We make steering and drivetrain parts for small radio-controlled cars and assemble them on our own lines. We need a position-controlled steering servo for new cars and for spares.

1. Volume: 100,000 a year, sold without a steering arm.
2. Mounting: it drops into a chassis pocket 40.7 x 20.7 mm, with no room for mounting ears, and is held by a clamp. Height from pocket floor to output tip: 46 mm at most.
3. Output position: on the pocket's centreline, 10.5 to 11.2 mm from one end wall. The lead leaves at that end through a slot 10 mm wide and 8 mm high from the floor.
4. Our arms: 25-tooth spline of 5.9 mm, socket 3 mm deep, held by a central 2.6 mm tapping screw that enters 6 mm.
5. Stall torque: at least 0.33 N·m on 5 V.
6. Steady load: 0.6 kg at the end of a 20 mm arm.
7. Speed: 60° in 0.22 s or less, running unloaded on 5 V.
8. Travel: 60° each way. It must survive being driven against its end of travel at full power on 6 V.
9. Free play at the output: 2° at most.
10. Supply: 4.8 to 6 V from the car's receiver, 1 A at most. Command: pulses of 1 to 2 ms, 50 times a second.
11. Lead: at least 150 mm, ending in a three-way JR plug at 2.54 mm pitch.
12. Protection: IP44. These cars run through wet grass and puddles.
13. A jammed wheel must not burn the servo out.
14. Mass: 45 g at most, lead included.
15. Our service desk must be able to open and close it with a small cross-head screwdriver.

# The design

Torque and speed together fix the gearing. The pocket leaves about 17.6 mm between 1.2 mm walls, so a round motor 16 mm across goes in upright. A brushed motor of 16 x 16 mm gives 2.2 mN·m at stall and 12,800 rpm on 5 V. If the gears pass 70% of the work, 0.33 N·m needs 0.33 / (0.0022 x 0.7) = 214:1. The speed target allows at most 12,800 x 6 x 0.22 / 60 = 282:1. I have to land between those two.

A brushless motor would outlast the brushes. It also needs six switches instead of four and some way to sense its rotor, on a board that shares the case with the motor. Nothing in the brief needs what it adds, so I accept that the brushes will wear.

**Four stages in a 17.6 mm room**

Wheel diameter is limited to under 17 mm. With ten-tooth pinions that allows about 3.2:1 at module 0.5, 4:1 at module 0.4 and 5.4:1 at module 0.3. Three stages reach only 69:1, or about 0.11 N·m. Four stages do it: 10:53 and 12:48 at module 0.3, 10:35 at module 0.4 and 10:32 at module 0.5. The product is 237:1. Stall torque is 0.0022 x 237 x 0.7 = 0.37 N·m on 5 V and 0.44 N·m on 6 V.

The centre distances are 9.45, 9, 9 and 10.5 mm. Laid out in a row from the output at x = 10.5 mm, the motor would sit at 48.5 mm, outside the case. So I fold the train. The first and third gears share a pin at x = 21 mm. The second turns at x = 30 mm, almost above the motor at 30.45 mm. Its pin cannot reach the gear deck there, because the motor pinion is in the way. The deck therefore carries a hood over the pinion, the pin stands on the hood, and the second gear is shaped like a hat that covers it.

At the 6 V stall the last mesh carries 0.44 / 0.008 = 55 N, or 61 N along the line of action at 25°. That settles three things.

*Teeth.* The last pair is 5.2 mm wide, and the two loaded stages have a 25° pressure angle for a thicker root. I estimate 49 MPa nominal at the root, and about 90 MPa with the notch. Moist glass-filled nylon breaks at 100 to 110 MPa. That is a thin margin for a rare load; the steady torque puts about a quarter of it on the teeth. Steel for the output gear and third gear would cure it, but they hold about 1.5 cm³, so steel adds 1.5 x (7.85 - 1.36) = 10 g and takes the servo to 47 g. The model stays with PA6-GF30 for now, but a hard knock without a servo saver can strip a tooth. That is still open: aluminium for both gears would add only 1.5 x (2.8 - 1.36) = 2 g and has to be worked out, unless you can tell me that all your cars have a servo saver. The fast, lightly loaded first gear is acetal, and the motor pinion is brass.

*Pins.* The middle pin spans 11.2 mm between its seats. With 61 N near the middle it bends at 168 N·mm, which is 510 MPa in 1.5 mm. Mild steel would yield, so both pins are hardened dowels. They are pressed into the middle case alone, and their tops slide into the cover with 0.02 mm of play.

*Output bearings.* The arm adds 0.44 / 0.02 = 22 N above the case. With the bushes 8.85 mm apart and the worst directions added, the upper one sees about 46 N and the lower about 66 N. On the upper that is 46 / (6 x 2.2) = 3.5 MPa at 54 rpm, easy work for oil-filled bronze. Both are 6 x 10 x 2.5 mm. The upper is pressed into the cover. The lower sits on a pedestal inside the output wheel, which runs on its outside, so it takes no height of its own.

**End of travel and position**

A lug on the output gear meets two boxed stops in the cover at 90° each way. At the 6 V stall it presses with 0.44 / 0.00615 = 72 N, about 13 MPa if the faces bear fully. A 5 kΩ potentiometer with 220° of track lies under the deck on the output axis. Its flatted shaft is gripped by four ribs in the gear, so nothing between them adds play. The wiper has 0.3 mm of end play each way against the gear's 0.1 mm, so thrust never reaches it.

A controller compares pulse and wiper voltage and drives the motor through four MOSFETs. At stall on 6 V the motor draws 6 / 7.1 = 0.85 A. After a long stall the program cuts the current to about a third: 0.28² x 7.1 = 0.6 W in the winding instead of 5.1 W. Two resistors keep the low side of each leg off while its high side switches on; that timing needs a bench test.

**Water, and a toothed shaft through a seal**

The case splits at 2.9 and 23.4 mm. A silicone gasket lies in each seam, 0.85 mm high in 0.6 mm of room. Both pass inside the screws, so the screw holes stay outside the sealed space. A TPE boot is squeezed in a notch of the wall where the lead leaves.

A 5.8 x 0.8 mm O-ring seals the shaft. Its 7.2 mm gland leaves 0.64 mm for the cord, a fifth of squeeze. The gland also closes the ring to about 5.6 mm, and the 5.9 mm spline has to pass through it. Square tooth ends would cut it. So the spline starts on a 20° cone from 5.5 mm, and its grooves run out on another at the foot. That leaves 2.6 mm of full-depth teeth, loaded at about 9 MPa if all 25 bear.

**Making and assembling 100,000 a year**

Case parts and plastic gears are injection moulded. The case is ABS, because nylon would swell and shift the gear centres. The outer sides have 0.5° of draft. The hood's side opening, which lets the first gear reach the pinion, runs on down through the deck, so the mould core can form the hood's roof from below. The motor pinion is turned and hobbed. Motor, potentiometer, bushes, pins, O-ring, screws and plug are bought.

The gearbox is built from above. The first gear slides under the hood, then come pins, lower bush, second gear, output gear, third gear, gasket and cover. The cover only slides onto the pins, so a clamp holds it against its gasket until the screws are in. The case is turned over once for potentiometer, motor and board. The board arrives with lead and motor wires soldered in; the potentiometer's pins and the motor tags are soldered from the open side. Boot, foam pad and bottom cover follow, then four 2 x 28 mm cross-head screws that thread into the top cover. No wire crosses a moving joint.

**Against the brief**

- Volume: the processes suit it.
- Pocket: met, 40.36 x 20.36 mm at the widest, 0.17 mm of play a side. Height: met, 41.2 mm.
- Output position: met, 10.7 to 11.0 mm from the end wall. Lead slot: met; the boot is 6.2 mm wide and ends 5.6 mm above the floor.
- Arm: met; the socket has 3.1 mm and the screw hole is 7 mm deep.
- Stall torque: 0.37 N·m by calculation against 0.33, and 0.35 on 4.8 V, but not yet shown. The 70% is a guess without the O-ring's drag, and at least 0.33 / (0.0022 x 237) = 63% must reach the spline. That has to be measured, and a shortfall made up with a stronger motor, since a higher gear ratio would cost speed.
- Steady load: too close to call, a third of the stall torque or 0.122 N·m against 0.118, and both the third and the 70% are guesses. Whether the motor bears that for long is to be tested; if it overheats, the servo needs a stronger one.
- Speed: probably missed from rest. At the motor's full no-load speed 60° takes 0.19 s against 0.22 s. For a rotor of roughly 6 x 10⁻⁸ kg·m², my estimate from the model, the run-up adds 6 x 10⁻⁸ x 1,340 / 0.0022 = 0.04 s, and the drag of gears and O-ring comes on top. It has to be measured; the cure is a stronger motor, still within 1 A, with a lower gear ratio.
- Travel: met, 90° to each stop. Full-power stops: to be tested. The 72 N leaves out the blow of the rotor arriving at full speed, which the gear teeth take too; its size has to be calculated before release.
- Free play: just under 1.7° estimated, to be tested. The pins' play in the cover makes up 0.2° of it, even if they lean freely: the middle pin shifts 0.011 mm at the last mesh, which is 0.011 / 7.25 = 0.0015 rad or 0.09°, and the meshes before it add about 0.1°. The whole depends on running fits finer than ordinary moulding holds, so the core pins must be ground to suit the first shots.
- Supply: met by calculation, about 0.86 A at stall on 6 V. A reversal straight from full speed would add the motor's own voltage and draw up to (6 + 6) / 7.1 = 1.7 A. So the control program brakes the motor to rest by shorting it ahead of each reversal, which slows the reversal a little. The braking current stays within the bridge, and from rest the motor draws 6 / 7.1 = 0.85 A, as at stall; that peak is to be tested. Pulse response: to be tested, since the control program has not yet run on the board.
- Lead and plug: met, about 170 mm.
- IP44: to be tested.
- Jammed wheel: to be tested, for the same reason as the pulse response.
- Mass: met, 37 g estimated.
- Service: met; the four cross-head screws hold both covers. Press-fit seats in the top cover would grip the two gear pins, and it would have to be prised off; with sliding seats it lifts off and the pins stay in the middle case. With the screws out, it has to be held against its gasket until they are back in. Changing the motor means unsoldering its wires and breaking its glue, and changing the potentiometer means unsoldering the board.

The middle case's mould shut-off and gate, and some sharp inside corners in it and the top cover, still need the toolmaker's attention: how the mould shuts off, where the gate sits and how far the corners can be rounded have to be worked out. The model doesn't have these corrections yet.

design.py (build123d, millimetres) builds the pieces and their assembly, and ends with product, the parts list, where each made piece names the folder of its shop programs. Its other words: bodies: what moves as one, the first standing still; joins: how the copies of a body hold; joints: a tree, each at 0 in the pose drawn; stops: copies that meet at the end of a range; couples: gears, screws, belts and cables; cables: drawn only; order: each copy with the way it comes from, and how far; show: about six seconds of the product at work; part_of: the larger machine; yearly: how many are made in a year; spec: the ratings, loads, sizes and flows of such a product; drives: what moves each axis; tools: tool points with their payload. Part 1 of 2:

FILE: design.py
"""Earless standard-size steering servo for a radio-controlled car.

The servo's own frame: X from the cable end along the case, Y across it, Z from the bottom toward the spline.
"""

from math import acos, cos, degrees, pi, radians, sin, tan

from build123d import *


# Case. Length and width hold at the upper seam; the sides lean in both ways from the lower one.
CASE_L, CASE_W, CORNER_R = 40, 20, 1
LOW_SEAM, SEAM, TOP = 2.9, 23.4, 36
DRAFT = 0.5
LEAN = tan(radians(DRAFT))
CORE_DRAFT = 0.6  # columns, bosses and holes
CORE_LEAN = tan(radians(CORE_DRAFT))
SEAM_BREAK = 0.1
WALL, RIB = 1.2, 1
PLAY, LEAD_IN = 0.1, 0.3
DECK, WELL_INSET, ROOM_R = 20.2, 1.7, 0.4  # the gear deck lies in a well of the middle case
LAP_Z, RIM = 23, 0.6  # the step and rim that take the cover's tongue
UNDER_DECK, CEILING = DECK - WALL, TOP - WALL
FOOT = (SEAM - LOW_SEAM) * LEAN  # how far each side stands out at the lower seam

# A gasket in each seam, squeezed by 0.25, and an O-ring on the shaft, squeezed by a fifth
GASKET_W, GASKET_H, GASKET_R = 0.5, 0.85, 0.2
UPPER_GROOVE_W, LOWER_GROOVE_W, GROOVE_DEEP = 0.7, 0.75, 0.4
HEADROOM = 0.2  # between a groove and the face that presses its gasket, which can bulge there
GASKET_DOWN = (GASKET_H + GROOVE_DEEP - HEADROOM) / 2  # from the edge of the groove to the underside of the free gasket
LIP_INSET = WALL + PLAY - FOOT
UPPER_GROOVE, LOWER_GROOVE = RIM + UPPER_GROOVE_W / 2, LIP_INSET - LOWER_GROOVE_W / 2  # how far their middles lie inside the case's outline
O_RING_BORE, O_RING_CORD, GLAND_D, GLAND_H = 5.8, 0.8, 7.2, 0.95

# Top cover
SHOULDER, BEVEL_X, SLOPE_X = 33, 2.8, 22.4
BAND_H, BAND_PROUD = 2.5, 0.06
FIELD_H, FIELD_INSET, FIELD_R, FIELD_GAP, KNEE_R = 0.2, 0.6, 1.4, 1, 0.7
BLEND, BOSS_BLEND = 0.15, 0.4
BOSS_D, BOSS_TOP_D, BOSS_TOP = 12.8, 11.2, 37.2
PANEL_TOP, PANEL_END, PANEL_FOOT, PANEL_W, PANEL_R = 36.4, 36, 38.9, 18.6, 0.7
TAB_R = 1.9
LABEL_X0, LABEL_X1, LABEL_W, LABEL_DEEP = 23.7, 35.1, 17, 0.3
DIMPLE_X, DIMPLE_D, DIMPLE_DEEP, PIP_D = 27.5, 3.2, 0.25, 1.2
CENTRING_R, CENTRING_PRESS, CENTRING_PITCH_X, CENTRING_PITCH_Y = 0.35, 0.01, 28, 8  # ribs on the tongue

# Bottom cover
STEP_H, STEP_SIZE, BOTTOM_R = 1.3, 4.8, 0.3
LIP_H, LIP_T = 0.9, 1.1

# Screws and their columns
SCREW_D, SCREW_HEAD_D, SCREW_HEAD_H = 2, 3.8, 1.66
CASE_SCREW_L, POT_SCREW_L = 28, 6
SCREW_INSET, COLUMN_R, CLEAR_D, PILOT_D, POT_BOSS_R = 2.4, 2.3, 2.2, 1.6, 2.1
SCREW_SEAT, SCREW_WAIST, PILOT_END = 1.7, 12.8, 32.2
SCREW_PLACES = [(x, side * (CASE_W / 2 - SCREW_INSET)) for x in (SCREW_INSET, CASE_L - SCREW_INSET) for side in (1, -1)]

# Tooth forms: pressure angle, and the addenda of pinion and wheel in modules. The stout one has the thicker root, for the loaded stages
USUAL, STOUT = (20, 1.25, 0.65), (25, 1.2, 0.75)
SHIFT, ROOT_R = 0.25, 0.38  # in modules: pinions are shifted out and wheels in
BACKLASH = 0.13  # of each mesh, in modules; it leaves the nylon teeth room to swell

# Gear train: pinion teeth, wheel teeth, module, face width and tooth form of each stage from the motor on
STAGES = [(10, 53, 0.3, 1.2, USUAL), (12, 48, 0.3, 1.6, USUAL), (10, 35, 0.4, 2.8, STOUT), (10, 32, 0.5, 5.2, STOUT)]
CENTRES = [module * (pinion + wheel) / 2 for pinion, wheel, module, _, _ in STAGES]
RATIOS = [wheel / pinion for pinion, wheel, *_ in STAGES]
FACES = [stage[3] for stage in STAGES]
TIPS = [module * (wheel / 2 + form[2]) for _, wheel, module, _, form in STAGES]
TIP_ROOM = 0.35
OUTPUT_X = 10.5
MIDDLE_X = OUTPUT_X + CENTRES[3]
SECOND_X = MIDDLE_X + CENTRES[2]
MOTOR_X = MIDDLE_X + CENTRES[0]

# Heights of the gears' undersides. Each axis floats by twice END_PLAY, which leaves half of FACE_GAP between wheels that overlap
FACE_GAP, END_PLAY = 0.5, 0.1
GEAR_1_Z = DECK + TIP_ROOM
GEAR_2_Z = GEAR_1_Z + FACES[0] + FACE_GAP
GEAR_3_Z = OUTPUT_Z = GEAR_2_Z + FACES[1] + FACE_GAP
TRAIN_TOP = OUTPUT_Z + FACES[3] + FACE_GAP + FACES[2]
GEAR_2_TOP, DISH_FLOOR = TRAIN_TOP + TIP_ROOM, TRAIN_TOP - 1

# The pins are pressed into the middle case and slide into the cover. Core pins for seats, bores and journals are ground to suit the first shots, within 0.01
RUN_PLAY, BUSH_PLAY, PIN_PLAY, PIN_PRESS, BUSH_PRESS = 0.03, 0.04, 0.02, 0.01, 0.03
JOURNAL_PLAY = 0.08  # of the nylon shaft, which swells inside the upper bush
PIN_D, LONG_PIN_L, SHORT_PIN_L, PIN_TOP, PIN_BOSS_D, PIN_LEAD_IN = 1.5, 18, 10, 35.3, 3.8, 0.2
PIN_SEAT_D, COVER_SEAT_D, GEAR_BORE_D = PIN_D - PIN_PRESS, PIN_D + PIN_PLAY, PIN_D + RUN_PLAY
SPIGOT_D, SPIGOT_DEEP = 2.8, 0.3  # centres gear 1 until its pin is in
PINION_Z, PINION_L, PINION_BORE_D, PINION_LEAD_IN = DECK, 1.7, 1.4, 0.15
HOOD_R, HOOD_IN, HOOD_OVERHANG, POST_TOP, CROWN_T = 3.7, 24.8, 2.1, 27.2, 1.6
GATE_WELL_D, GATE_WELL_DEEP, GATE_RING_R, BRIM_GATE_R, OUTPUT_GATE_R = 1.6, 0.3, 3.6, 5.5, 6.3  # the gates' stubs lie sunk, off the running faces

SPLINE_TEETH, SPLINE_D, SPLINE_ROOT_D, SPLINE_LAND, SPLINE_TIP = 25, 5.9, 5.35, 0.14, 41.2
RAMP_ANGLE, RAMP_DEEP, RAMP_KNEE_R, RAMP_EDGE_R = 20, 0.2, 0.5, 0.1  # rounded lead-ins for the O-ring (ISO 3601-2) at the spline's tip and foot
HORN_HOLE_D, SHAFT_ROOM = 2.2, 0.2
HORN_HOLE_DEEP = 7
LUG_R, LUG_ANGLE, TRAVEL, STOP_L = 7, 30, 90, 6.5  # stop lug and end stops
LUG_DRAFT = 1  # of the lug, and of the shaft below its journal
SLOT_ROOM, GRIP_RIB_D, GRIP_RIB_L, GRIP_RIB_PITCH, GRIP_RIB_PRESS = 0.2, 0.4, 4.4, 1, 0.1  # slot for the potentiometer's flats

# The output runs in one oil-filled bush in the cover and on another on the deck's pedestal; they have the size of an MR106 bearing
BUSH_BORE_D, BUSH_D, BUSH_L, BUSH_EDGE = 6, 10, 2.5, 0.15
BUSH_Z, LOW_BUSH_Z, SHAFT_D = TRAIN_TOP + TIP_ROOM, OUTPUT_Z, BUSH_BORE_D - JOURNAL_PLAY
GLAND_Z = BUSH_Z + BUSH_L

# Motor and potentiometer
MOTOR_D, MOTOR_L, MOTOR_SHAFT_D, MOTOR_BOSS_D, MOTOR_BOSS_H, MOTOR_BOSS_PLAY = 16, 16, 1.5, 4.4, 0.9, 0.02
MOTOR_TAG_Y, MOTOR_TAG_L, TAG_T, CRADLE_Z, CRADLE_ANGLE = 5.5, 1.5, 0.3, 12, 110
MOTOR_PIP_Y, MOTOR_PIP_D, CAN_T, CAP_T, REAR_BOSS_H = 5.2, 1.5, 0.5, 1, 1.2
ROTOR_D, STACK_L, STACK_Z, AIR_GAP, COMMUTATOR_D, COMMUTATOR_L = 10.9, 8, -10.7, 0.25, 3.2, 2.6
KNURL_RIDGES, KNURL_DEEP = 12, 0.07
MOTOR_VOLTS, MOTOR_AMPS, MOTOR_RPM, MOTOR_STALL, EFFICIENCY, TOP_VOLTS = 5, 0.7, 12800, 0.0022, 0.7, 6
POT_SIZE, POT_H, POT_EAR_T, POT_SCREW_OFF, POT_FENCE_H = 10, 5, 0.8, 7.2, 2.5
WIPER_D, WIPER_TOP, WIPER_FOOT = 7.8, -1.5, -3.5
WIPER_PLAY = 0.3  # each way on its sprung fingers: three times the output gear's, so that no thrust reaches it
POT_SHAFT_D, POT_FLATS, POT_SHAFT_TOP, POT_ANGLE = 2, 1.4, UNDER_DECK + 13, 220
POT_PIN_D, POT_PIN_X, POT_PIN_PITCH, POT_PIN_Z, POT_PIN_PROUD = 0.6, OUTPUT_X + 5.9, 2.5, UNDER_DECK - 4.4, 1.4
POT_EAR_Z = UNDER_DECK - POT_H + POT_EAR_T
POT_PILOT_END = POT_EAR_Z - POT_EAR_T + POT_SCREW_L + 0.6

# Board and its pad
BOARD_L, BOARD_W, BOARD_T, BOARD_X, BOARD_Z = 17, 16, 0.8, 13.2, 8.6
HOLE_PITCH, LEAD_HOLE_X, WIRE_HOLE_X, WIRE_HOLE_D, NOTCH_R = 2, -6, 7, 0.8, 2.2
LEAD_HOLES = [(LEAD_HOLE_X, k * HOLE_PITCH) for k in (1, 0, -1)]
POT_HOLES = [(POT_PIN_X - BOARD_X, k * POT_PIN_PITCH) for k in (1, 0, -1)]
MOTOR_HOLES = [(WIRE_HOLE_X, k * MOTOR_TAG_Y) for k in (-1, 1)]
NOTCH_X, POT_HOLE_D = OUTPUT_X - POT_SCREW_OFF - BOARD_X, POT_PIN_D + 0.3
LEDGE_XS, LEDGE_REACH, GUIDE_L = (7.5, 18.5), 0.8, 0.6
PAD_L, PAD_W, PAD_T, PAD_R, PAD_SQUEEZE, PAD_X = 7, 11, 3, 1, 0.9, 11.8

# Boot: width and height of each of its sections
LEAD_Z, CORE_D, BOOT_R = 4.2, 1.3, 0.35
BOOT_L, BOOT_TIP, BOOT_ROOT, BOOT_COLLAR, COLLAR_L = 4.7, (5, 2.4), (5.8, 2.6), (6.2, 2.8), 1
BOOT_NECK, BOOT_FLANGE, FLANGE_L, BOOT_SQUEEZE = (5.4, 2.8), (6.6, 2.6), 0.9, 0.4
BOOT_HOLE_D, BOOT_WAIST = CORE_D - 0.1, 0.5  # its bore follows the three cores and is stretched over them
WIRE_D = 0.8

# Plug: JR pattern, three sockets at 2.54 mm for 0.64 mm square pins
PLUG_L, PLUG_W, PLUG_T, PLUG_KEY = 14.2, 7.7, 2.45, 0.3
GRIP_L, GRIP_W, GRIP_T = 5, 7.9, 2.8
PLUG_PITCH, SOCKET_SIZE, CONTACT_L, CONTACT_BACK = 2.54, 1.75, 12, 1.3
PLUG_PLACE = Pos(-35.8, -8.9, 7.3) * Rot(125, -30, 13)

LEAD_WAY = [
    (-10.5, -3.8, 10.0, 8), (-15.8, -5.2, 9.7, 20), (-26.8, -13.8, 10.5, 29), (-31.0, -13.8, 8.0, 4),
    (-32.7, -10.7, 4.7, -39), (-28.4, -1.4, 1.5, -49), (-26.0, 0.8, 2.2, -43), (-23.5, 1.5, 4.2, -16),
    (-20.7, -0.3, 7.9, 28), (-19.1, -3.4, 11.4, 47), (-18.4, -6.6, 14.0, 52), (-18.7, -10.3, 15.7, 53),
    (-20.6, -13.8, 15.7, 52), (-23.9, -15.9, 14.0, 38), (-27.9, -16.4, 10.9, 20), (-31.7, -15.1, 7.3, -4),
    (-33.6, -12.0, 4.1, -28), (-33.7, -7.5, 2.0, -42), (-31.6, -2.3, 1.6, -49), (-27.9, 2.5, 2.0, -49),
    (-24.5, 4.6, 3.8, -43), (-19.9, 5.2, 6.5, -22), (-15.0, 3.7, 9.9, 1), (-12.1, 0.9, 12.4, 20),
    (-10.8, -2.2, 13.5, 33), (-10.7, -6.6, 13.3, 35), (-12.0, -9.6, 12.1, 25), (-14.9, -11.4, 10.1, 4),
    (-18.3, -11.6, 8.6, -10), (-22.4, -11.2, 7.3, -18), (-26.7, -10.7, 6.8, -23), (-31.5, -10.4, 6.9, -33),
]

SERVO = Pos(0, 0, CASE_W / 2 + FOOT) * Rot(90, 0, 0)
UP = (Align.CENTER, Align.CENTER, Align.MIN)


def level(z):
    return Plane.XY.offset(z)


def outline(z, inset=0):
    """The case's outline at height z."""
    inset += (z - SEAM) * LEAN
    with BuildSketch(level(z)) as sketch:
        with Locations((CASE_L / 2, 0)):
            RectangleRounded(CASE_L - 2 * inset, CASE_W - 2 * inset, max(CORNER_R - inset, 0.3))
    return sketch.sketch


def corner_squares(z, size, radius):
    """A rounded square that reaches in by size from each corner of the case."""
    with BuildSketch(level(z)) as sketch:
        with Locations((CASE_L / 2, 0)), GridLocations(CASE_L, CASE_W, 2, 2):
            RectangleRounded(2 * size, 2 * size, radius)
    return sketch.sketch


def room(z0, z1):
    """The room from z0 up to z1 between the walls and the four corner columns."""
    inset = WALL + (z0 - SEAM) * LEAN
    with BuildPart() as body:
        with BuildSketch(level(z0)):
            with Locations((CASE_L / 2, 0)):
                Rectangle(CASE_L - 2 * inset, CASE_W - 2 * inset)
        extrude(amount=z1 - z0, taper=DRAFT)
        extrude(corner_squares(z1, SCREW_INSET + COLUMN_R, COLUMN_R), amount=z0 - z1, taper=CORE_DRAFT, mode=Mode.SUBTRACT)
        upright = [e for e in body.edges() if e.bounding_box().size.Z > (z1 - z0) / 2]
        fillet([e for e in upright if min(CASE_W / 2 - abs(e.center().Y), CASE_L / 2 - abs(e.center().X - CASE_L / 2)) < WALL + 0.2], ROOM_R)
    return body.part


def room_outline(z, inset):
    """A line that lies inset from the case's sides and passes inside the four screws."""
    grow = inset - WALL
    with BuildSketch(level(z)) as sketch:
        with Locations((CASE_L / 2, 0)):
            Rectangle(CASE_L - 2 * inset, CASE_W - 2 * inset)
        add(corner_squares(0, SCREW_INSET + COLUMN_R + grow, COLUMN_R + grow), mode=Mode.SUBTRACT)
        fillet([v for v in vertices() if min(CASE_W / 2 - abs(v.Y), CASE_L / 2 - abs(v.X - CASE_L / 2)) < inset + 0.01], max(ROOM_R - grow, ROOM_R / 2))
    return sketch.sketch


def seam_band(z, middle, width):
    """A strip along such a line, for a gasket or its groove."""
    return room_outline(z, middle - width / 2) - room_outline(z, middle + width / 2)


def turned(points, x=0, y=0, rounds=()):
    """A body of revolution about an upright axis at x, y, from (radius, height) points; rounds are (point, radius of its fillet)."""
    with BuildPart() as body:
        with BuildSketch(Plane.XZ):
            Polygon(*points, align=None)
            for corner, radius in rounds:
                fillet(vertices().sort_by_distance(corner)[0], radius)
        revolve(axis=Axis.Z)
    return Pos(x, y) * body.part


def bore(d, mouth, end, x=0, y=0, lead_in=LEAD_IN, drafted=False):
    """The room of a hole from its chamfered mouth to its end; a drafted one is d across halfway down."""
    inward = lead_in if end > mouth else -lead_in
    flare = abs(end - mouth) * CORE_LEAN / 2 if drafted else 0
    return turned([(0, mouth), (d / 2 + flare + lead_in, mouth), (d / 2 + flare, mouth + inward), (d / 2 - flare, end), (0, end)], x, y)


def gate_wells(radius, face, inward):
    """Three dimples in a gear's face, one for each pin gate."""
    floor = face + inward * GATE_WELL_DEEP
    profile = [(0, face), (GATE_WELL_D / 2, face), (GATE_WELL_D / 2 - GATE_WELL_DEEP / 2, floor), (0, floor)]
    return [turned(profile, *polar(radius, 120 * k)) for k in range(3)]


def side_view(points, knee_r=0):
    """A profile in X and Z, drawn out across the whole case; knee_r rounds its last corner but one."""
    with BuildPart() as body:
        with BuildSketch(Plane.XZ):
            Polygon(*points, align=None)
            if knee_r:
                fillet(vertices().sort_by_distance(points[-2])[0], knee_r)
        extrude(amount=CASE_W, both=True)
    return body.part


def polar(radius, angle):
    return radius * cos(radians(angle)), radius * sin(radians(angle))


def spline(foot, tip):
    """Straight serrations, with a land on each tooth and in each root. The grooves follow the lead-in, so the end face keeps its teeth."""
    r, ramp = SPLINE_D / 2, Vector(-RAMP_DEEP, 0, RAMP_DEEP / tan(radians(RAMP_ANGLE)))
    knee, edge = (r, tip - ramp.Z), (r - RAMP_DEEP, tip)
    pitch, half = 360 / SPLINE_TEETH, degrees(SPLINE_LAND / SPLINE_D)
    root, crest = Vector(polar(SPLINE_ROOT_D / 2, half)), Vector(polar(r, pitch / 2 - half))
    mouth = crest + (crest - root) / 2
    with BuildPart() as groove:
        with BuildSketch(level(tip - ramp.Z)) as vee:
            Polygon((root.X, -root.Y), (mouth.X, -mouth.Y), (mouth.X, mouth.Y), (root.X, root.Y), align=None)
        extrude(vee.sketch, amount=foot + ramp.Z - tip)
        extrude(vee.sketch, amount=ramp.length, dir=ramp)
    with BuildPart() as body:
        add(turned([(0, foot), (r, foot), knee, edge, (0, tip)], rounds=[(knee, RAMP_KNEE_R), (edge, RAMP_EDGE_R)]))
        with PolarLocations(0, SPLINE_TEETH, start_angle=pitch / 2):
            add(groove.part, mode=Mode.SUBTRACT)
    return body.part


def toothed(teeth, module, pressure_angle, shift, addendum, z, phase=0):
    """The outline of an involute spur gear with rounded roots, and a tooth at the angle phase."""
    angle, pitch = radians(pressure_angle), module * teeth / 2
    base, tip, root = pitch * cos(angle), pitch + module * addendum, pitch - module * (1.25 - shift)

    def flank(radius, side):
        roll = acos(min(base / radius, 1))
        half = (pi / 2 + 2 * shift * tan(angle) - BACKLASH / 2) / teeth + tan(angle) - angle - tan(roll) + roll
        return polar(radius, side * degrees(half))

    start = base if base - root > module * ROOT_R else root - module / 20
    knee = start + (tip - start) / 3
    with BuildSketch(mode=Mode.PRIVATE) as tooth:
        with BuildLine():
            for side in (1, -1):
                for low, high in ((start, knee), (knee, tip)):
                    ThreePointArc(flank(low, side), flank(0.6 * low + 0.4 * high, side), flank(high, side))
                Line((0, 0), flank(start, side))
            ThreePointArc(flank(tip, 1), (tip, 0), flank(tip, -1))
        make_face()
    with BuildSketch(level(z)) as gear:
        Circle(root)
        with PolarLocations(0, teeth, start_angle=phase):
            add(tooth.sketch)
        fillet([v for v in vertices() if Vector(v).length < root + 0.001], module * ROOT_R)
    return gear.sketch


def wheel_of(stage, z):
    """A tooth faces the motor end."""
    _, teeth, module, _, (angle, _, addendum) = STAGES[stage]
    return toothed(teeth, module, angle, -SHIFT, addendum, z)


def pinion_of(stage, z):
    """A gap faces the cable end, where a tooth of the mating wheel enters."""
    teeth, _, module, _, (angle, addendum, _) = STAGES[stage]
    return toothed(teeth, module, angle, SHIFT, addendum, z, 180 + 180 / teeth)


def flatted(d, flats, z):
    with BuildSketch(level(z)) as sketch:
        Circle(d / 2)
        Rectangle(flats, 2 * d, mode=Mode.INTERSECT)
    return sketch.sketch


def roof(drop=0, slope=True, knee_r=0):
    """All that lies under the cover's bevel, top and far slope, each moved inward by drop."""
    bevel, fall = (TOP - SHOULDER) / BEVEL_X, (TOP - SHOULDER) / (CASE_L - SLOPE_X)
    top, knee = TOP - drop, BEVEL_X + drop * ((1 + bevel**2) ** 0.5 - 1) / bevel
    far = [(CASE_L + 1, top - fall * (CASE_L + 1 - SLOPE_X)), (SLOPE_X, top)] if slope else [(CASE_L + 1, top)]
    return side_view([(-1, 0), (CASE_L + 1, 0), *far, (knee, top), (-1, top - bevel * (knee + 1))], knee_r)


def panel(inset=0):
    """The level panel over the far slope, with its slanted end."""
    low, slant = SHOULDER - 2, (PANEL_FOOT - PANEL_END) / (PANEL_TOP - SHOULDER)
    top, end = (CEILING, PANEL_END - inset / 2) if inset else (PANEL_TOP, PANEL_END)
    with BuildPart() as body:
        with BuildSketch(level(low)):
            with Locations((SLOPE_X - inset, 0)):
                Rectangle(PANEL_FOOT - SLOPE_X - inset / 2, PANEL_W - 2 * inset, align=(Align.MIN, Align.CENTER))
            fillet(vertices(), PANEL_R)
        extrude(amount=top - low, taper=DRAFT)
        add(side_view([(0, low), (end + slant * (top - low), low), (end, top), (0, top)]), mode=Mode.INTERSECT)
    return body.part


def crown_edges(body):
    """The edges where a body's top and slopes meet its sides."""
    crown = [edge for face in body.faces() if face.normal_at().Z > 0.5 for edge in face.edges()]
    return [edge for edge in crown if crown.count(edge) == 1]


def make_top_cover():
    seat_r, stop_z = (BUSH_D - BUSH_PRESS) / 2, OUTPUT_Z + FACES[3] + END_PLAY
    with BuildPart() as field:
        with BuildSketch(level(SHOULDER - 1)):
            with Locations((FIELD_INSET, 0)):
                Rectangle(SLOPE_X - FIELD_GAP - FIELD_INSET, CASE_W - 2 * FIELD_INSET, align=(Align.MIN, Align.CENTER))
            fillet(vertices(), FIELD_R)
            with Locations((SLOPE_X, 0)):
                Circle(TAB_R + FIELD_GAP, mode=Mode.SUBTRACT)
        extrude(amount=TOP - SHOULDER + 2, taper=DRAFT)
        add(roof(-FIELD_H, slope=False, knee_r=KNEE_R), mode=Mode.INTERSECT)
        fillet(crown_edges(field.part), BLEND)
    with BuildPart() as boss:
        with Locations((OUTPUT_X, 0, TOP + FIELD_H)):
            Cone(BOSS_D / 2, BOSS_TOP_D / 2, BOSS_TOP - TOP - FIELD_H, align=UP)
        fillet(boss.edges().sort_by(Axis.Z)[-1], BOSS_BLEND)
    with BuildPart() as plate:
        add(panel())
        fillet([e for e in plate.edges() if abs(e.center().Y) > TAB_R and PANEL_END + 0.1 < e.center().X and e.center().Z > SHOULDER], 2 * BLEND)
        with Locations((SLOPE_X, 0, CEILING)):
            Cylinder(TAB_R, PANEL_TOP - CEILING, align=UP)
        fillet(plate.faces().sort_by(Axis.Z)[-1].edges(), BLEND)

    # The gear room, with the bush's seat and two boxed end stops whose feet take the output gear's thrust
    meets, inner, wall_y = 180 - TRAVEL - LUG_ANGLE / 2, seat_r + 0.3, CASE_W / 2
    stop = [polar(inner, meets), (wall_y / tan(radians(meets)), wall_y), (STOP_L, wall_y), (STOP_L, STOP_L + LEAD_IN), polar(inner, meets - LUG_ANGLE + 2)]
    with BuildPart() as hollow:
        add(room(LAP_Z, TOP))
        add(roof(WALL) + panel(WALL), mode=Mode.INTERSECT)
        with BuildSketch(level(TOP)):
            with Locations((OUTPUT_X, 0)):
                Circle(seat_r + WALL)
        extrude(amount=BUSH_Z - TOP, taper=CORE_DRAFT, mode=Mode.SUBTRACT)
        with BuildSketch(level(TOP)):
            with Locations((OUTPUT_X, 0)):
                block = Polygon(*reversed(stop), align=None)
            offset(block, -RIB, mode=Mode.SUBTRACT)
            mirror(about=Plane.XZ)
        extrude(amount=stop_z - TOP, taper=CORE_DRAFT, mode=Mode.SUBTRACT)

    with BuildPart() as cover:
        extrude(outline(SEAM), amount=TOP - SEAM + 1, taper=DRAFT)
        add(roof(), mode=Mode.INTERSECT)
        fillet(crown_edges(cover.part), BLEND)

        # A faint band across each end
        with BuildSketch(level(SEAM)):
            with Locations((CASE_L / 2, 0)):
                RectangleRounded(CASE_L + 2 * BAND_PROUD, CASE_W, CORNER_R)
        extrude(amount=BAND_H, taper=DRAFT)
        chamfer(cover.faces().sort_by(Axis.Z)[0].edges(), SEAM_BREAK)

        # Raised field, conical boss, and the panel with its tab, label recess and dimple
        add(field.part)
        add(boss.part)
        add(plate.part)
        floor = PANEL_TOP - LABEL_DEEP
        with BuildSketch(level(floor)):
            with Locations(((LABEL_X0 + LABEL_X1) / 2, 0)):
                RectangleRounded(LABEL_X1 - LABEL_X0, LABEL_W, 0.2)
        extrude(amount=1, mode=Mode.SUBTRACT)
        deep = floor - DIMPLE_DEEP
        add(turned([(0, floor), (DIMPLE_D / 2, floor), (DIMPLE_D / 2 - DIMPLE_DEEP, deep), (PIP_D / 2, deep), (PIP_D / 3, floor - 0.1), (0, floor - 0.1)], DIMPLE_X), mode=Mode.SUBTRACT)

        # The tongue presses the gasket, and its eight ribs centre the cover in the rim without play
        extrude(outline(SEAM, RIM + PLAY), amount=LAP_Z - SEAM)
        inset = RIM - CENTRING_PRESS + CENTRING_R
        rib = turned([(0, LAP_Z), (CENTRING_R - 1.5 * PLAY, LAP_Z), (CENTRING_R, LAP_Z + 2 * PLAY), (CENTRING_R, SEAM), (0, SEAM)])
        for pitches in ((CENTRING_PITCH_X, CASE_W - 2 * inset), (CASE_L - 2 * inset, CENTRING_PITCH_Y)):
            with Locations((CASE_L / 2, 0)), GridLocations(*pitches, 2, 2):
                add(rib)

        # Gear room, bush seat, the O-ring's gland behind the bush, pin seats and screw pilots
        add(hollow.part, mode=Mode.SUBTRACT)
        gland_r, lid, shaft_r = GLAND_D / 2, GLAND_Z + GLAND_H, SHAFT_D / 2 + SHAFT_ROOM
        add(turned([(0, BUSH_Z), (seat_r + 0.2, BUSH_Z), (seat_r, BUSH_Z + LEAD_IN), (seat_r, GLAND_Z), (gland_r + 0.1, GLAND_Z), (gland_r, GLAND_Z + 0.2),
                    (gland_r, lid), (shaft_r, lid), (shaft_r, BOSS_TOP), (0, BOSS_TOP)], OUTPUT_X), mode=Mode.SUBTRACT)
        for x, foot in ((MIDDLE_X, DISH_FLOOR + END_PLAY), (SECOND_X, GEAR_2_TOP + END_PLAY)):
            with Locations((x, 0, foot)):
                Cylinder(PIN_BOSS_D / 2, CEILING + WALL / 2 - foot, align=UP)
            add(bore(COVER_SEAT_D, foot, PIN_TOP + END_PLAY, x, lead_in=PIN_LEAD_IN), mode=Mode.SUBTRACT)
        for x, y in SCREW_PLACES:
            add(bore(PILOT_D, LAP_Z, PILOT_END, x, y, drafted=True), mode=Mode.SUBTRACT)
    return cover.part


def hood_window():
    """The opening through which gear 1 reaches the motor pinion, and which the core passes to form the hood's roof."""
    x0, x1 = SECOND_X - HOOD_OVERHANG - 0.2, MIDDLE_X + TIPS[0] + TIP_ROOM
    with BuildPart() as window:
        with BuildSketch(level(UNDER_DECK)):
            with Locations(((x0 + x1) / 2, 0)):
                Rectangle(x1 - x0, 2 * HOOD_R + 0.4)
        extrude(amount=HOOD_IN - UNDER_DECK, taper=DRAFT)
        seat_r = (MOTOR_BOSS_D + MOTOR_BOSS_PLAY) / 2
        add(turned([(0, UNDER_DECK), (seat_r + 0.2, UNDER_DECK), (seat_r, UNDER_DECK + 0.2), (seat_r, DECK),
                    (seat_r - (HOOD_IN - DECK) * CORE_LEAN, HOOD_IN), (0, HOOD_IN)], MOTOR_X))
    return window.part


def make_middle_case():
    in_wall = CASE_W / 2 - WALL / 2
    board_top, pot_half = BOARD_Z + BOARD_T, POT_SIZE / 2 + PLAY
    with BuildPart() as gussets:
        with BuildSketch(level(DECK)):
            with Locations((OUTPUT_X, 0)):
                Rectangle(WALL, CASE_W - 2 * WALL)
                Rectangle(OUTPUT_X - WALL, WALL, align=(Align.MAX, Align.CENTER))
        extrude(amount=LOW_BUSH_Z - DECK, taper=CORE_DRAFT)
        knee = LAP_Z - HEADROOM - GROOVE_DEEP
        add(turned([(0, DECK), (OUTPUT_X, DECK), (OUTPUT_X, knee), (in_wall - WALL, knee), (BUSH_D / 2 - RIB, LOW_BUSH_Z), (0, LOW_BUSH_Z)], OUTPUT_X), mode=Mode.INTERSECT)
    with BuildPart() as pedestal:
        r, tip = (BUSH_BORE_D + BUSH_PRESS) / 2, LOW_BUSH_Z + BUSH_L - END_PLAY
        add(turned([(0, DECK), (r + (LOW_BUSH_Z - DECK) * CORE_LEAN, DECK), (r, LOW_BUSH_Z), (r, tip - 0.2), (r - 0.2, tip), (0, tip)], OUTPUT_X))
        with BuildSketch(level(DECK)):
            with Locations((MIDDLE_X - TIPS[0] - LEAD_IN, 0)):
                Rectangle(BUSH_D, BUSH_D, align=(Align.MAX, Align.CENTER))
        extrude(amount=tip - DECK, taper=DRAFT, mode=Mode.INTERSECT)

    with BuildPart() as case:
        extrude(outline(LOW_SEAM), amount=SEAM - LOW_SEAM, taper=DRAFT)

        # The notch in which the bottom cover squeezes the boot onto the lead
        with BuildSketch(Plane.YZ):
            with Locations((0, LOW_SEAM)):
                RectangleRounded(BOOT_NECK[0] - BOOT_SQUEEZE, 2 * (BOOT_NECK[1] - BOOT_SQUEEZE), BOOT_R)
        extrude(amount=WALL + RIB, both=True, mode=Mode.SUBTRACT)

        # The step inside the rim with its gasket groove, the well down to the deck, the room under it, and the rebate on the lower gasket
        extrude(outline(SEAM, RIM), amount=LAP_Z - SEAM, mode=Mode.SUBTRACT)
        extrude(room_outline(LAP_Z, RIM), amount=-HEADROOM, mode=Mode.SUBTRACT)
        extrude(seam_band(LAP_Z - HEADROOM, UPPER_GROOVE, UPPER_GROOVE_W), amount=-GROOVE_DEEP, mode=Mode.SUBTRACT)
        extrude(room_outline(LAP_Z, WELL_INSET), amount=DECK - LAP_Z, mode=Mode.SUBTRACT)
        with Locations((MIDDLE_X, 0, DECK)):
            Cylinder(TIPS[0] + LEAD_IN, LAP_Z - DECK, align=UP, mode=Mode.SUBTRACT)
        add(room(LOW_SEAM, UNDER_DECK), mode=Mode.SUBTRACT)
        extrude(room_outline(LOW_SEAM, LIP_INSET - LOWER_GROOVE_W), amount=HEADROOM, mode=Mode.SUBTRACT)

        def side_ribs(x, y, foot):
            """A pair of ribs on the long walls, in to y and down to foot."""
            with BuildSketch(level(UNDER_DECK)) as ribs:
                with Locations((x, (y + in_wall) / 2), (x, -(y + in_wall) / 2)):
                    Rectangle(WALL, in_wall - y)
            return extrude(ribs.sketch, amount=foot - UNDER_DECK, taper=DRAFT, mode=Mode.PRIVATE)

        # Motor cradle, tied to the walls, and a rib on each side of the can
        cradle_r = MOTOR_D / 2 + PLAY
        web_x = -(cradle_r + WALL / 2) * cos(radians(CRADLE_ANGLE / 2))
        with BuildSketch(level(UNDER_DECK)):
            with Locations((MOTOR_X, 0)):
                Circle(cradle_r + WALL)
                with Locations((web_x, 0)):
                    Rectangle(WALL, 2 * in_wall)
                Circle(cradle_r, mode=Mode.SUBTRACT)
                with Locations((web_x + WALL / 2, 0)):
                    Rectangle(MOTOR_D, CASE_W, align=(Align.MIN, Align.CENTER), mode=Mode.SUBTRACT)
        extrude(amount=CRADLE_Z - UNDER_DECK, taper=CORE_DRAFT)
        add(side_ribs(MOTOR_X, cradle_r, CRADLE_Z))

        # Four ledges with guides, and two end stops, for the board
        for x in LEDGE_XS:
            add(side_ribs(x, BOARD_W / 2 - LEDGE_REACH - 0.1, board_top))
            add(side_ribs(x, BOARD_W / 2 + PLAY / 2, BOARD_Z - GUIDE_L))
        add(side_ribs(BOARD_X + BOARD_L / 2 + (PLAY + WALL) / 2, BOARD_W / 2 - 2 * LEDGE_REACH, BOARD_Z - GUIDE_L))

        # Fence and screw boss for the potentiometer, and the middle pin's boss with the spigot for gear 1
        with BuildSketch(level(UNDER_DECK)):
            with Locations((OUTPUT_X + pot_half, 0)):
                with Locations((RIB, 0)):
                    Rectangle(pot_half + RIB + 1, 2 * (pot_half + RIB), align=(Align.MAX, Align.CENTER))
                Rectangle(POT_SIZE, 2 * pot_half, align=(Align.MAX, Align.CENTER), mode=Mode.SUBTRACT)
        extrude(amount=-POT_FENCE_H)
        mouth = case.edges().filter_by_position(Axis.Z, UNDER_DECK - POT_FENCE_H - 0.01, UNDER_DECK - POT_FENCE_H + 0.01)
        chamfer([e for e in mouth if abs(e.center().Y) < pot_half + 0.01 and e.center().X < OUTPUT_X + pot_half + 0.01], LEAD_IN)
        screw_x = OUTPUT_X - POT_SCREW_OFF
        with BuildSketch(level(UNDER_DECK)):
            with Locations((screw_x, 0)):
                Circle(POT_BOSS_R)
                Rectangle(screw_x - WALL / 2, 2 * POT_BOSS_R, align=(Align.MAX, Align.CENTER))
        extrude(amount=POT_EAR_Z - UNDER_DECK, taper=CORE_DRAFT)
        with Locations((screw_x, 0, DECK)):
            Cone(PILOT_D / 2 + WALL, PILOT_D / 2 + RIB / 2, POT_PILOT_END + RIB - DECK, align=UP)
        with Locations((MIDDLE_X, 0, PIN_TOP - LONG_PIN_L - RIB)):
            Cylinder(PIN_BOSS_D / 2, DECK - PIN_TOP + LONG_PIN_L + RIB, align=UP)
        spigot_top = GEAR_1_Z + SPIGOT_DEEP - END_PLAY / 2
        with Locations((MIDDLE_X, 0, DECK)):
            Cone((SPIGOT_D + spigot_top - DECK) / 2, SPIGOT_D / 2, spigot_top - DECK, align=UP)
        add(turned([(0, UNDER_DECK), (cradle_r, UNDER_DECK), (cradle_r + (UNDER_DECK - CRADLE_Z - LEAD_IN) * CORE_LEAN, CRADLE_Z + LEAD_IN),
                    (cradle_r + LEAD_IN, CRADLE_Z), (0, CRADLE_Z)], MOTOR_X), mode=Mode.SUBTRACT)

        # Two pips enter the motor's front face and keep it from turning
        with Locations((MOTOR_X, 0, UNDER_DECK - CAN_T)), GridLocations(0, 2 * MOTOR_PIP_Y, 1, 2):
            Cone(MOTOR_PIP_D / 2 - 2 * PLAY, MOTOR_PIP_D / 2 - PLAY, CAN_T, align=UP)

        # The lower bush's pedestal, flat toward gear 1, and the three gussets that brace it and on which the bush seats
        add(pedestal.part)
        add(gussets.part)
        add(bore(POT_SHAFT_D + 0.25, UNDER_DECK, tip, OUTPUT_X, drafted=True), mode=Mode.SUBTRACT)

        # Hood over the motor pinion, with the post of the short pin
        with BuildSketch(level(DECK)):
            with Locations((SECOND_X, 0)):
                Circle(HOOD_R)
                with Locations((-HOOD_OVERHANG, 0)):
                    Rectangle(HOOD_R, 2 * HOOD_R, align=(Align.MAX, Align.CENTER), mode=Mode.SUBTRACT)
        extrude(amount=HOOD_IN + WALL - DECK, taper=CORE_DRAFT)
        with Locations((SECOND_X, 0, HOOD_IN)):
            Cylinder(PIN_BOSS_D / 2, POST_TOP - HOOD_IN, align=UP)
        add(hood_window(), mode=Mode.SUBTRACT)

        # The potentiometer screw's pilot, blind seats into which the two pins are pressed home, and the case screws' holes
        add(bore(PILOT_D, POT_EAR_Z, POT_PILOT_END, screw_x, drafted=True), mode=Mode.SUBTRACT)
        add(bore(PIN_SEAT_D, spigot_top, PIN_TOP - LONG_PIN_L, MIDDLE_X, lead_in=PIN_LEAD_IN), mode=Mode.SUBTRACT)
        add(bore(PIN_SEAT_D, POST_TOP, PIN_TOP - SHORT_PIN_L, SECOND_X, lead_in=PIN_LEAD_IN), mode=Mode.SUBTRACT)
        wide = CLEAR_D / 2 + (LAP_Z - SCREW_WAIST) * CORE_LEAN
        for x, y in SCREW_PLACES:
            add(turned([(0, LOW_SEAM), (wide, LOW_SEAM), (CLEAR_D / 2, SCREW_WAIST), (wide, LAP_Z), (0, LAP_Z)], x, y), mode=Mode.SUBTRACT)
    return case.part


def make_bottom_cover():
    corner = STEP_SIZE + WALL
    with BuildPart() as cover:
        extrude(outline(LOW_SEAM), amount=-LOW_SEAM, taper=DRAFT)
        chamfer(cover.faces().sort_by(Axis.Z)[-1].edges(), SEAM_BREAK)
        extrude(corner_squares(0, STEP_SIZE, COLUMN_R), amount=STEP_H, mode=Mode.SUBTRACT)
        fillet(cover.faces().sort_by(Axis.Z)[0].edges(), BOTTOM_R)

        # The gasket's groove, a lip that laps the seam except at boot and motor, the tray inside it, and the screw seats
        inset = LIP_INSET
        extrude(room_outline(LOW_SEAM, inset), amount=LIP_H)
        chamfer(cover.edges().group_by(Axis.Z)[-1], LEAD_IN)
        extrude(seam_band(LOW_SEAM, LOWER_GROOVE, LOWER_GROOVE_W), amount=-GROOVE_DEEP, mode=Mode.SUBTRACT)
        with BuildSketch(level(LOW_SEAM)):
            with Locations((MOTOR_X, 0)):
                Circle(MOTOR_D / 2 + 2 * PLAY)
            with Locations((CASE_L - SCREW_INSET - COLUMN_R, 0)):
                Rectangle(corner, CASE_W, align=(Align.MIN, Align.CENTER))
        extrude(amount=LIP_H, mode=Mode.SUBTRACT)
        with Locations((0, 0, LOW_SEAM)):
            Box(2 * (inset + LIP_T), BOOT_FLANGE[0] + 2 * PLAY, LIP_H, align=UP, mode=Mode.SUBTRACT)
        with BuildSketch(level(WALL)):
            with Locations((CASE_L / 2, 0)):
                Rectangle(CASE_L - 2 * (inset + LIP_T), CASE_W - 2 * (inset + LIP_T))
                with GridLocations(CASE_L, CASE_W, 2, 2):
                    RectangleRounded(2 * corner, 2 * corner, COLUMN_R + WALL, mode=Mode.SUBTRACT)
        extrude(amount=LOW_SEAM + LIP_H - WALL, mode=Mode.SUBTRACT)
        fillet(cover.faces().filter_by_position(Axis.Z, WALL - 0.01, WALL + 0.01).filter_by(Plane.XY).edges(), WALL / 3)
        for x, y in SCREW_PLACES:
            seat_r = SCREW_HEAD_D / 2 + 0.1
            add(turned([(0, 0), (seat_r, 0), (seat_r, SCREW_SEAT), (CLEAR_D / 2, SCREW_SEAT), (CLEAR_D / 2, LOW_SEAM), (0, LOW_SEAM)], x, y), mode=Mode.SUBTRACT)

        # Ribs that press the pad, and two that back the motor's end plate
        with BuildSketch(level(WALL)):
            with Locations((PAD_X, 0)):
                Rectangle(PAD_L - 3, WALL)
                with GridLocations(PAD_L - 3, 0, 2, 1):
                    Rectangle(WALL, PAD_W - 2)
        extrude(amount=BOARD_Z - PAD_T + PAD_SQUEEZE - WALL, taper=DRAFT)
        with BuildSketch(level(WALL)):
            with Locations((MOTOR_X, 0)), GridLocations(MOTOR_D - 6, 0, 2, 1):
                SlotOverall(4, WALL, rotation=90)
        extrude(amount=UNDER_DECK - MOTOR_L - 0.1 - WALL, taper=DRAFT)
    return cover.part


def make_output_gear():
    """Wheel, stop lug, shaft and spline in one; z = 0 is the wheel's underside."""
    face, foot, tip = FACES[3], BOSS_TOP + 0.1 - OUTPUT_Z, SPLINE_TIP - OUTPUT_Z
    with BuildPart() as gear:
        extrude(wheel_of(3, 0), amount=face)
        r, journal, land = SHAFT_D / 2, BUSH_Z + BUSH_EDGE - OUTPUT_Z, GLAND_Z - OUTPUT_Z
        collar, sunk = (SPLINE_D / 2 + 0.005, foot), SPLINE_ROOT_D / 2 - RAMP_DEEP
        run_out = foot + (collar[0] - sunk) / tan(radians(RAMP_ANGLE))  # the grooves end on a cone, which lifts the O-ring onto the shaft
        add(turned([(0, face), (r + (journal - face) * tan(radians(LUG_DRAFT)), face), (r, journal), (r, land), collar, (sunk, run_out), (0, run_out)],
                   rounds=[(collar, RAMP_KNEE_R)]))
        add(spline(BOSS_TOP - OUTPUT_Z, tip))
        add(bore(HORN_HOLE_D, tip, tip - HORN_HOLE_DEEP, lead_in=0.1, drafted=True), mode=Mode.SUBTRACT)

        # The stop lug, which also lies under the upper bush and keeps it in its seat
        with BuildSketch(level(face)):
            Circle(LUG_R)
            Polygon((0, 0), *[polar(2 * LUG_R, 180 + side * LUG_ANGLE / 2) for side in (-1, 1)], align=None, mode=Mode.INTERSECT)
        extrude(amount=BUSH_Z - 2 * END_PLAY - OUTPUT_Z - face, taper=LUG_DRAFT)

        # The bore that runs on the lower bush, whose face takes a push on the spline
        socket, slot_end = BUSH_L + END_PLAY, POT_SHAFT_TOP - OUTPUT_Z
        add(bore(BUSH_D + BUSH_PLAY, 0, socket), mode=Mode.SUBTRACT)
        add(gate_wells(OUTPUT_GATE_R, 0, 1), mode=Mode.SUBTRACT)

        # A slot whose four ribs grip the potentiometer's flats without play, and whose end stops the shaft
        extrude(flatted(POT_SHAFT_D + SLOT_ROOM, POT_FLATS + SLOT_ROOM, socket), amount=slot_end - socket, mode=Mode.SUBTRACT)
        with Locations((0, 0, slot_end - GRIP_RIB_L)), GridLocations(POT_FLATS - GRIP_RIB_PRESS + GRIP_RIB_D, GRIP_RIB_PITCH, 2, 2):
            Cylinder(GRIP_RIB_D / 2, GRIP_RIB_L, align=UP)
    return gear.part


def make_first_gear():
    # A thin wheel under its pinion, a thrust hub for gear 3, and a socket for the deck's spigot
    height, teeth_top = GEAR_3_Z - END_PLAY / 2 - GEAR_1_Z, GEAR_2_Z + FACES[1] + END_PLAY - GEAR_1_Z
    socket_r = SPIGOT_D / 2 + PLAY
    with BuildPart() as gear:
        extrude(wheel_of(0, 0), amount=FACES[0])
        extrude(pinion_of(1, FACES[0]), amount=teeth_top - FACES[0])
        Cylinder(GEAR_BORE_D / 2 + 2 * LEAD_IN, height, align=UP)
        add(bore(GEAR_BORE_D, height, 0, lead_in=PIN_LEAD_IN), mode=Mode.SUBTRACT)
        Cone(socket_r + SPIGOT_DEEP / 2, socket_r, SPIGOT_DEEP, align=UP, mode=Mode.SUBTRACT)
        add(gate_wells(GATE_RING_R, 0, 1), mode=Mode.SUBTRACT)
    return gear.part


def make_second_gear():
    # A hat over the hood, with the wheel as its brim; the pinion stands on a collar on its crown, which ties its teeth
    inside, seat, height = HOOD_R + 0.45, POST_TOP + END_PLAY - GEAR_2_Z, GEAR_2_TOP - GEAR_2_Z
    crown, outside = seat + CROWN_T, inside + RIB
    with BuildPart() as gear:
        extrude(wheel_of(1, 0), amount=FACES[1])
        add(turned([(0, FACES[1]), (outside, FACES[1]), (outside - 0.1, crown - 0.5), (outside - 0.6, crown), (0, crown)]))
        collar, (teeth, _, module, _, (_, addendum, _)) = TRAIN_TOP - FACES[2] - FACE_GAP - GEAR_2_Z, STAGES[2]
        collar_r = module * (teeth / 2 + addendum) + PLAY
        with Locations((0, 0, crown)):
            Cone(collar_r + collar - crown, collar_r, collar - crown, align=UP)
        extrude(pinion_of(2, collar), amount=height - collar)
        add(turned([(0, 0), (inside, 0), (inside - 0.1, seat - 0.4), (inside - 0.5, seat), (0, seat)]), mode=Mode.SUBTRACT)
        add(bore(GEAR_BORE_D, seat, height, lead_in=PIN_LEAD_IN), mode=Mode.SUBTRACT)
        add(gate_wells(BRIM_GATE_R, 0, 1), mode=Mode.SUBTRACT)
    return gear.part


def make_third_gear():
    # A wheel over its pinion; its dish holds the gates' stubs and lets the cover's pin boss come close to the load
    height = TRAIN_TOP - GEAR_3_Z
    under, floor, rim_r = height - FACES[2], DISH_FLOOR - GEAR_3_Z, TIPS[2] - 2.2
    with BuildPart() as gear:
        extrude(pinion_of(3, 0), amount=under)
        extrude(wheel_of(2, under), amount=FACES[2])
        add(turned([(0, height), (rim_r, height), (rim_r - 0.3, floor), (0, floor)]), mode=Mode.SUBTRACT)
        add(bore(GEAR_BORE_D, 0, floor, lead_in=PIN_LEAD_IN), mode=Mode.SUBTRACT)
    return gear.part


def make_motor_pinion():
    # Pressed on the knurl of the motor's shaft
    teeth, _, module, _, (angle, addendum, _) = STAGES[0]
    with BuildPart() as pinion:
        extrude(toothed(teeth, module, angle, SHIFT, addendum, 0), amount=PINION_L)
        add(bore(PINION_BORE_D, PINION_L, 0, lead_in=PINION_LEAD_IN), mode=Mode.SUBTRACT)
    return pinion.part

def make_output_bush():
    # Sintered bronze, sold sized and soaked in oil
    with BuildPart() as bush:
        with BuildSketch():
            Circle(BUSH_D / 2)
            Circle(BUSH_BORE_D / 2, mode=Mode.SUBTRACT)
        extrude(amount=BUSH_L)
        chamfer(bush.edges().filter_by(GeomType.CIRCLE), BUSH_EDGE)
    return bush.part


def make_shaft_seal():
    # An O-ring at its free size
    with BuildPart() as ring:
        Torus((O_RING_BORE + O_RING_CORD) / 2, O_RING_CORD / 2)
    return ring.part


def gasket(middle):
    """A thin frame of D section at its free height, moulded to the line of its groove."""
    with BuildPart() as frame:
        extrude(seam_band(0, middle, GASKET_W), amount=GASKET_H)
        fillet(frame.faces().sort_by(Axis.Z)[0].edges(), GASKET_R)
    return frame.part


def make_upper_gasket():
    return gasket(UPPER_GROOVE)


def make_lower_gasket():
    return gasket(LOWER_GROOVE)  # it passes under the boot


def boot_bore(x):
    with BuildSketch(Plane.YZ.offset(x)) as sketch:
        with GridLocations(CORE_D, 0, 3, 1):
            Circle(BOOT_HOLE_D / 2)
        Rectangle(2 * CORE_D, BOOT_WAIST)
    return sketch.sketch


def make_cable_boot():
    """Along x from the case's outer face; its groove takes the wall."""
    def section(x, size):
        with BuildSketch(Plane.YZ.offset(x)) as sketch:
            RectangleRounded(*size, BOOT_R)
        return sketch.sketch

    with BuildPart() as boot:
        loft([section(-BOOT_L, BOOT_TIP), section(-COLLAR_L, BOOT_ROOT)])
        extrude(section(-COLLAR_L, BOOT_COLLAR), amount=COLLAR_L)
        extrude(section(0, BOOT_NECK), amount=WALL + PLAY)
        extrude(section(WALL + PLAY, BOOT_FLANGE), amount=FLANGE_L)
        extrude(boot_bore(0), amount=2 * BOOT_L, both=True, mode=Mode.SUBTRACT)
    return boot.part


def make_control_board():
    # The bare board, with holes for five wires and the potentiometer's pins, and a notch that clears the potentiometer's screw
    with BuildPart() as board:
        with BuildSketch():
            Rectangle(BOARD_L, BOARD_W)
            with Locations(*LEAD_HOLES, *MOTOR_HOLES):
                Circle(WIRE_HOLE_D / 2, mode=Mode.SUBTRACT)
            with Locations(*POT_HOLES):
                Circle(POT_HOLE_D / 2, mode=Mode.SUBTRACT)
            with Locations((NOTCH_X, 0)):
                Circle(NOTCH_R, mode=Mode.SUBTRACT)
        extrude(amount=BOARD_T)
    return board.part


def make_board_pad():
    # Self-adhesive foam at its free thickness
    with BuildPart() as pad:
        with BuildSketch():
            RectangleRounded(PAD_L, PAD_W, PAD_R)
        extrude(amount=PAD_T)
    return pad.part


def make_motor():
    # Can, ring magnet, brush holder and solder tags; z = 0 is the front face
    r, boss, bush = MOTOR_D / 2, MOTOR_BOSS_D / 2, MOTOR_SHAFT_D / 2 + 0.02
    magnet, magnet_top, magnet_foot = ROTOR_D / 2 + AIR_GAP, STACK_Z + STACK_L + 1, STACK_Z - 1
    cap, rear = CAP_T - MOTOR_L, -MOTOR_L - REAR_BOSS_H
    with BuildPart() as motor:
        add(turned([(0, MOTOR_BOSS_H), (boss - 0.2, MOTOR_BOSS_H), (boss, MOTOR_BOSS_H - 0.2), (boss, 0), (r - CAN_T, 0), (r, -CAN_T), (r, -MOTOR_L),
                    (boss, -MOTOR_L), (boss - CAN_T, rear), (0, rear)]))
        add(turned([(0, MOTOR_BOSS_H), (bush, MOTOR_BOSS_H), (bush, -CAN_T), (r - 2 * CAN_T, -CAN_T), (r - CAN_T, -2 * CAN_T),
                    (r - CAN_T, magnet_top), (magnet, magnet_top), (magnet, magnet_foot), (r - CAN_T, magnet_foot),
                    (r - CAN_T, cap + 2), (COMMUTATOR_D, cap + 2), (COMMUTATOR_D, cap), (bush, cap), (bush, rear + CAN_T), (0, rear + CAN_T)]), mode=Mode.SUBTRACT)
        with GridLocations(0, 2 * MOTOR_PIP_Y, 1, 2):
            Cylinder(MOTOR_PIP_D / 2, 3 * CAN_T, mode=Mode.SUBTRACT)
        with Locations((0, 0, -MOTOR_L - MOTOR_TAG_L)), GridLocations(0, 2 * MOTOR_TAG_Y, 1, 2):
            Box(TAG_T, 1.6, MOTOR_TAG_L, align=UP)
    return motor.part


def make_motor_rotor():
    # Shaft with a straight knurl, three-pole stack, coils, commutator and thrust washer
    r, tail, tip = ROTOR_D / 2, CAN_T + 0.1 - MOTOR_L - REAR_BOSS_H, PINION_Z + PINION_L - UNDER_DECK
    shoe, pole, coil = 0.75, 1.4, 4
    with BuildPart() as rotor:
        with Locations((0, 0, tail)):
            Cylinder(MOTOR_SHAFT_D / 2, tip - PINION_L - tail, align=UP)
        with BuildSketch(level(tip - PINION_L)):
            Polygon(*[polar(MOTOR_SHAFT_D / 2 - KNURL_DEEP * (k % 2), 180 * k / KNURL_RIDGES) for k in range(2 * KNURL_RIDGES)], align=None)
        extrude(amount=PINION_L)
        add(turned([(MOTOR_SHAFT_D / 2 - PINION_LEAD_IN, tip), (MOTOR_SHAFT_D, tip), (MOTOR_SHAFT_D, tip - PINION_LEAD_IN - MOTOR_SHAFT_D / 2)]), mode=Mode.SUBTRACT)
        with BuildSketch(level(STACK_Z)):
            Circle(r)
            Circle(r - shoe, mode=Mode.SUBTRACT)
            with PolarLocations(r, 3, start_angle=60):
                Rectangle(r, pole, mode=Mode.SUBTRACT)
            with PolarLocations((r - shoe / 2) / 2, 3):
                Rectangle(r - shoe / 2, pole)
        extrude(amount=STACK_L)
        for k in range(3):
            with BuildSketch(Plane.YZ.rotated((0, 0, 120 * k)).offset(pole)):
                with Locations((0, STACK_Z + STACK_L / 2)):
                    SlotOverall(STACK_L + coil - 0.6, coil, rotation=90)
            extrude(amount=r / 2)
        with Locations((0, 0, CAP_T + 0.1 - MOTOR_L)):
            Cylinder(COMMUTATOR_D / 2, COMMUTATOR_L, align=UP)
        with Locations((0, 0, -2 * CAN_T - 0.1)):
            Cylinder(COMMUTATOR_D / 2, CAN_T, align=UP)
    return rotor.part


def make_potentiometer():
    # Body with a screw ear and three stiff, pointed pins that reach through the board; z = 0 is the face that lies on the deck
    with BuildPart() as pot:
        with BuildSketch():
            RectangleRounded(POT_SIZE, POT_SIZE, 0.8)
        extrude(amount=-POT_H)
        with BuildSketch(level(-POT_H)):
            with Locations((-POT_SCREW_OFF / 2, 0)):
                SlotCenterToCenter(POT_SCREW_OFF, SCREW_HEAD_D)
        extrude(amount=POT_EAR_T)
        with Locations((-POT_SCREW_OFF, 0, -POT_H)):
            Cylinder(CLEAR_D / 2, POT_EAR_T, align=UP, mode=Mode.SUBTRACT)
        reach, knee, end, r = POT_PIN_X - OUTPUT_X, POT_PIN_Z - UNDER_DECK, BOARD_Z - POT_PIN_PROUD - UNDER_DECK, POT_PIN_D / 2
        for _, y in POT_HOLES:
            with Locations((reach + r, y, knee)):
                Box(reach, POT_PIN_D + 0.2, TAG_T, align=(Align.MAX, Align.CENTER, Align.MIN))
            add(turned([(0, knee), (r, knee), (r, end + POT_PIN_D), (r / 3, end), (0, end)], reach, y))
        journal, track, top, foot = POT_SHAFT_D / 2 + 0.02, WIPER_D / 2 + 0.3, WIPER_TOP + WIPER_PLAY, WIPER_FOOT - WIPER_PLAY
        add(turned([(0, 0), (journal, 0), (journal, top), (track, top), (track, foot), (journal, foot), (journal, -POT_H), (0, -POT_H)]), mode=Mode.SUBTRACT)
    return pot.part


def make_potentiometer_shaft():
    # Wiper disc on a shaft with two flats; its tail shows at the back, where a punch presses it into the output gear
    flats_z, top, r = LOW_BUSH_Z + BUSH_L - END_PLAY - UNDER_DECK, POT_SHAFT_TOP - UNDER_DECK, POT_SHAFT_D / 2
    with BuildPart() as shaft:
        add(turned([(0, -POT_H), (r, -POT_H), (r, WIPER_FOOT), (WIPER_D / 2, WIPER_FOOT), (WIPER_D / 2, WIPER_TOP), (r, WIPER_TOP), (r, flats_z), (0, flats_z)]))
        extrude(flatted(POT_SHAFT_D, POT_FLATS, flats_z), amount=top - flats_z)
        chamfer(shaft.edges().group_by(Axis.Z)[-1].filter_by(GeomType.LINE), LEAD_IN)
    return shaft.part


def tapping_screw(length):
    r, head = SCREW_D / 2, SCREW_HEAD_D / 2
    with BuildPart() as screw:
        with BuildSketch(Plane.XZ):
            with BuildLine():
                Polyline((1.3, SCREW_HEAD_H), (0, SCREW_HEAD_H), (0, -length), (0.2, -length), (r, 1.6 - length), (r, 0), (head, 0), (head, 0.96))
                RadiusArc((head, 0.96), (1.3, SCREW_HEAD_H), -1)
            make_face()
        revolve(axis=Axis.Z)
        with BuildSketch(level(SCREW_HEAD_H)):
            Rectangle(2, 0.55)
            Rectangle(0.55, 2)
        extrude(amount=-1, taper=8, mode=Mode.SUBTRACT)
    return screw.part


def make_case_screw():
    return tapping_screw(CASE_SCREW_L)


def make_potentiometer_screw():
    return tapping_screw(POT_SCREW_L)


def dowel(length):
    with BuildPart() as pin:
        Cylinder(PIN_D / 2, length, align=UP)
        chamfer(pin.edges().filter_by(GeomType.CIRCLE), 0.15)
    return pin.part


def make_middle_pin():
    return dowel(LONG_PIN_L)


def make_short_pin():
    return dowel(SHORT_PIN_L)


def make_plug_housing():
    """The wires enter at x = 0 and the sockets open toward -x; the two chamfers key it in the receiver."""
    with BuildPart() as plug:
        with BuildSketch(Plane.YZ.offset(-PLUG_L)):
            Rectangle(PLUG_W, PLUG_T)
            chamfer(vertices().group_by(Axis.Y)[-1], PLUG_KEY)
        extrude(amount=PLUG_L - GRIP_L)
        chamfer(plug.faces().sort_by(Axis.X)[0].edges(), 0.2)
        with Locations((0, 0, -PLUG_T / 2)):
            Box(GRIP_L, GRIP_W, GRIP_T, align=(Align.MAX, Align.CENTER, Align.MIN))

        # Three chambers, each with a pin entry, a window and a latch
        with GridLocations(0, PLUG_PITCH, 1, 3):
            Box(CONTACT_BACK + CONTACT_L, SOCKET_SIZE, SOCKET_SIZE, align=(Align.MAX, Align.CENTER, Align.CENTER), mode=Mode.SUBTRACT)
            with Locations((-PLUG_L, 0, 0)):
                Box(3, 1, 1, mode=Mode.SUBTRACT)
            with Locations((-GRIP_L - 2.6, 0, -PLUG_T / 2)):
                Box(5.2, SOCKET_SIZE, PLUG_T - SOCKET_SIZE + 0.2, mode=Mode.SUBTRACT)
            with Locations((-GRIP_L - 1.6, 0, -PLUG_T / 2)):
                Box(3.4, 1.2, (PLUG_T - SOCKET_SIZE) / 2, align=UP)
            with Locations((-GRIP_L - 2.9, 0, -SOCKET_SIZE / 2)):
                Box(0.8, 1.2, 0.4, align=UP)
    return plug.part


def make_socket_contact():
    # Crimp barrel, waist and square socket
    size, back = SOCKET_SIZE - 0.04, (Align.MAX, Align.CENTER, Align.CENTER)
    with BuildPart() as contact:
        with BuildSketch(Plane.YZ):
            Circle(size / 2 - 0.02)
            Circle(CORE_D / 2 + 0.02, mode=Mode.SUBTRACT)
        extrude(amount=-2)
        with Locations((-2, 0, 0.15)):
            Box(5, 1.3, 1.2, align=back)
        with Locations((-7, 0, 0)):
            Box(CONTACT_L - 7, size, size, align=back)
        with Locations((-7.5, 0, 0)):
            Box(CONTACT_L, 0.7, 0.7, align=back, mode=Mode.SUBTRACT)
    return contact.part


def at(x, y, z):
    """A point of the servo's frame, where it lies."""
    return [round(v, 3) for v in (SERVO * Pos(x, y, z)).position]


def way(x, y, z):
    """A direction of the servo's frame."""
    return [x, -z, y]
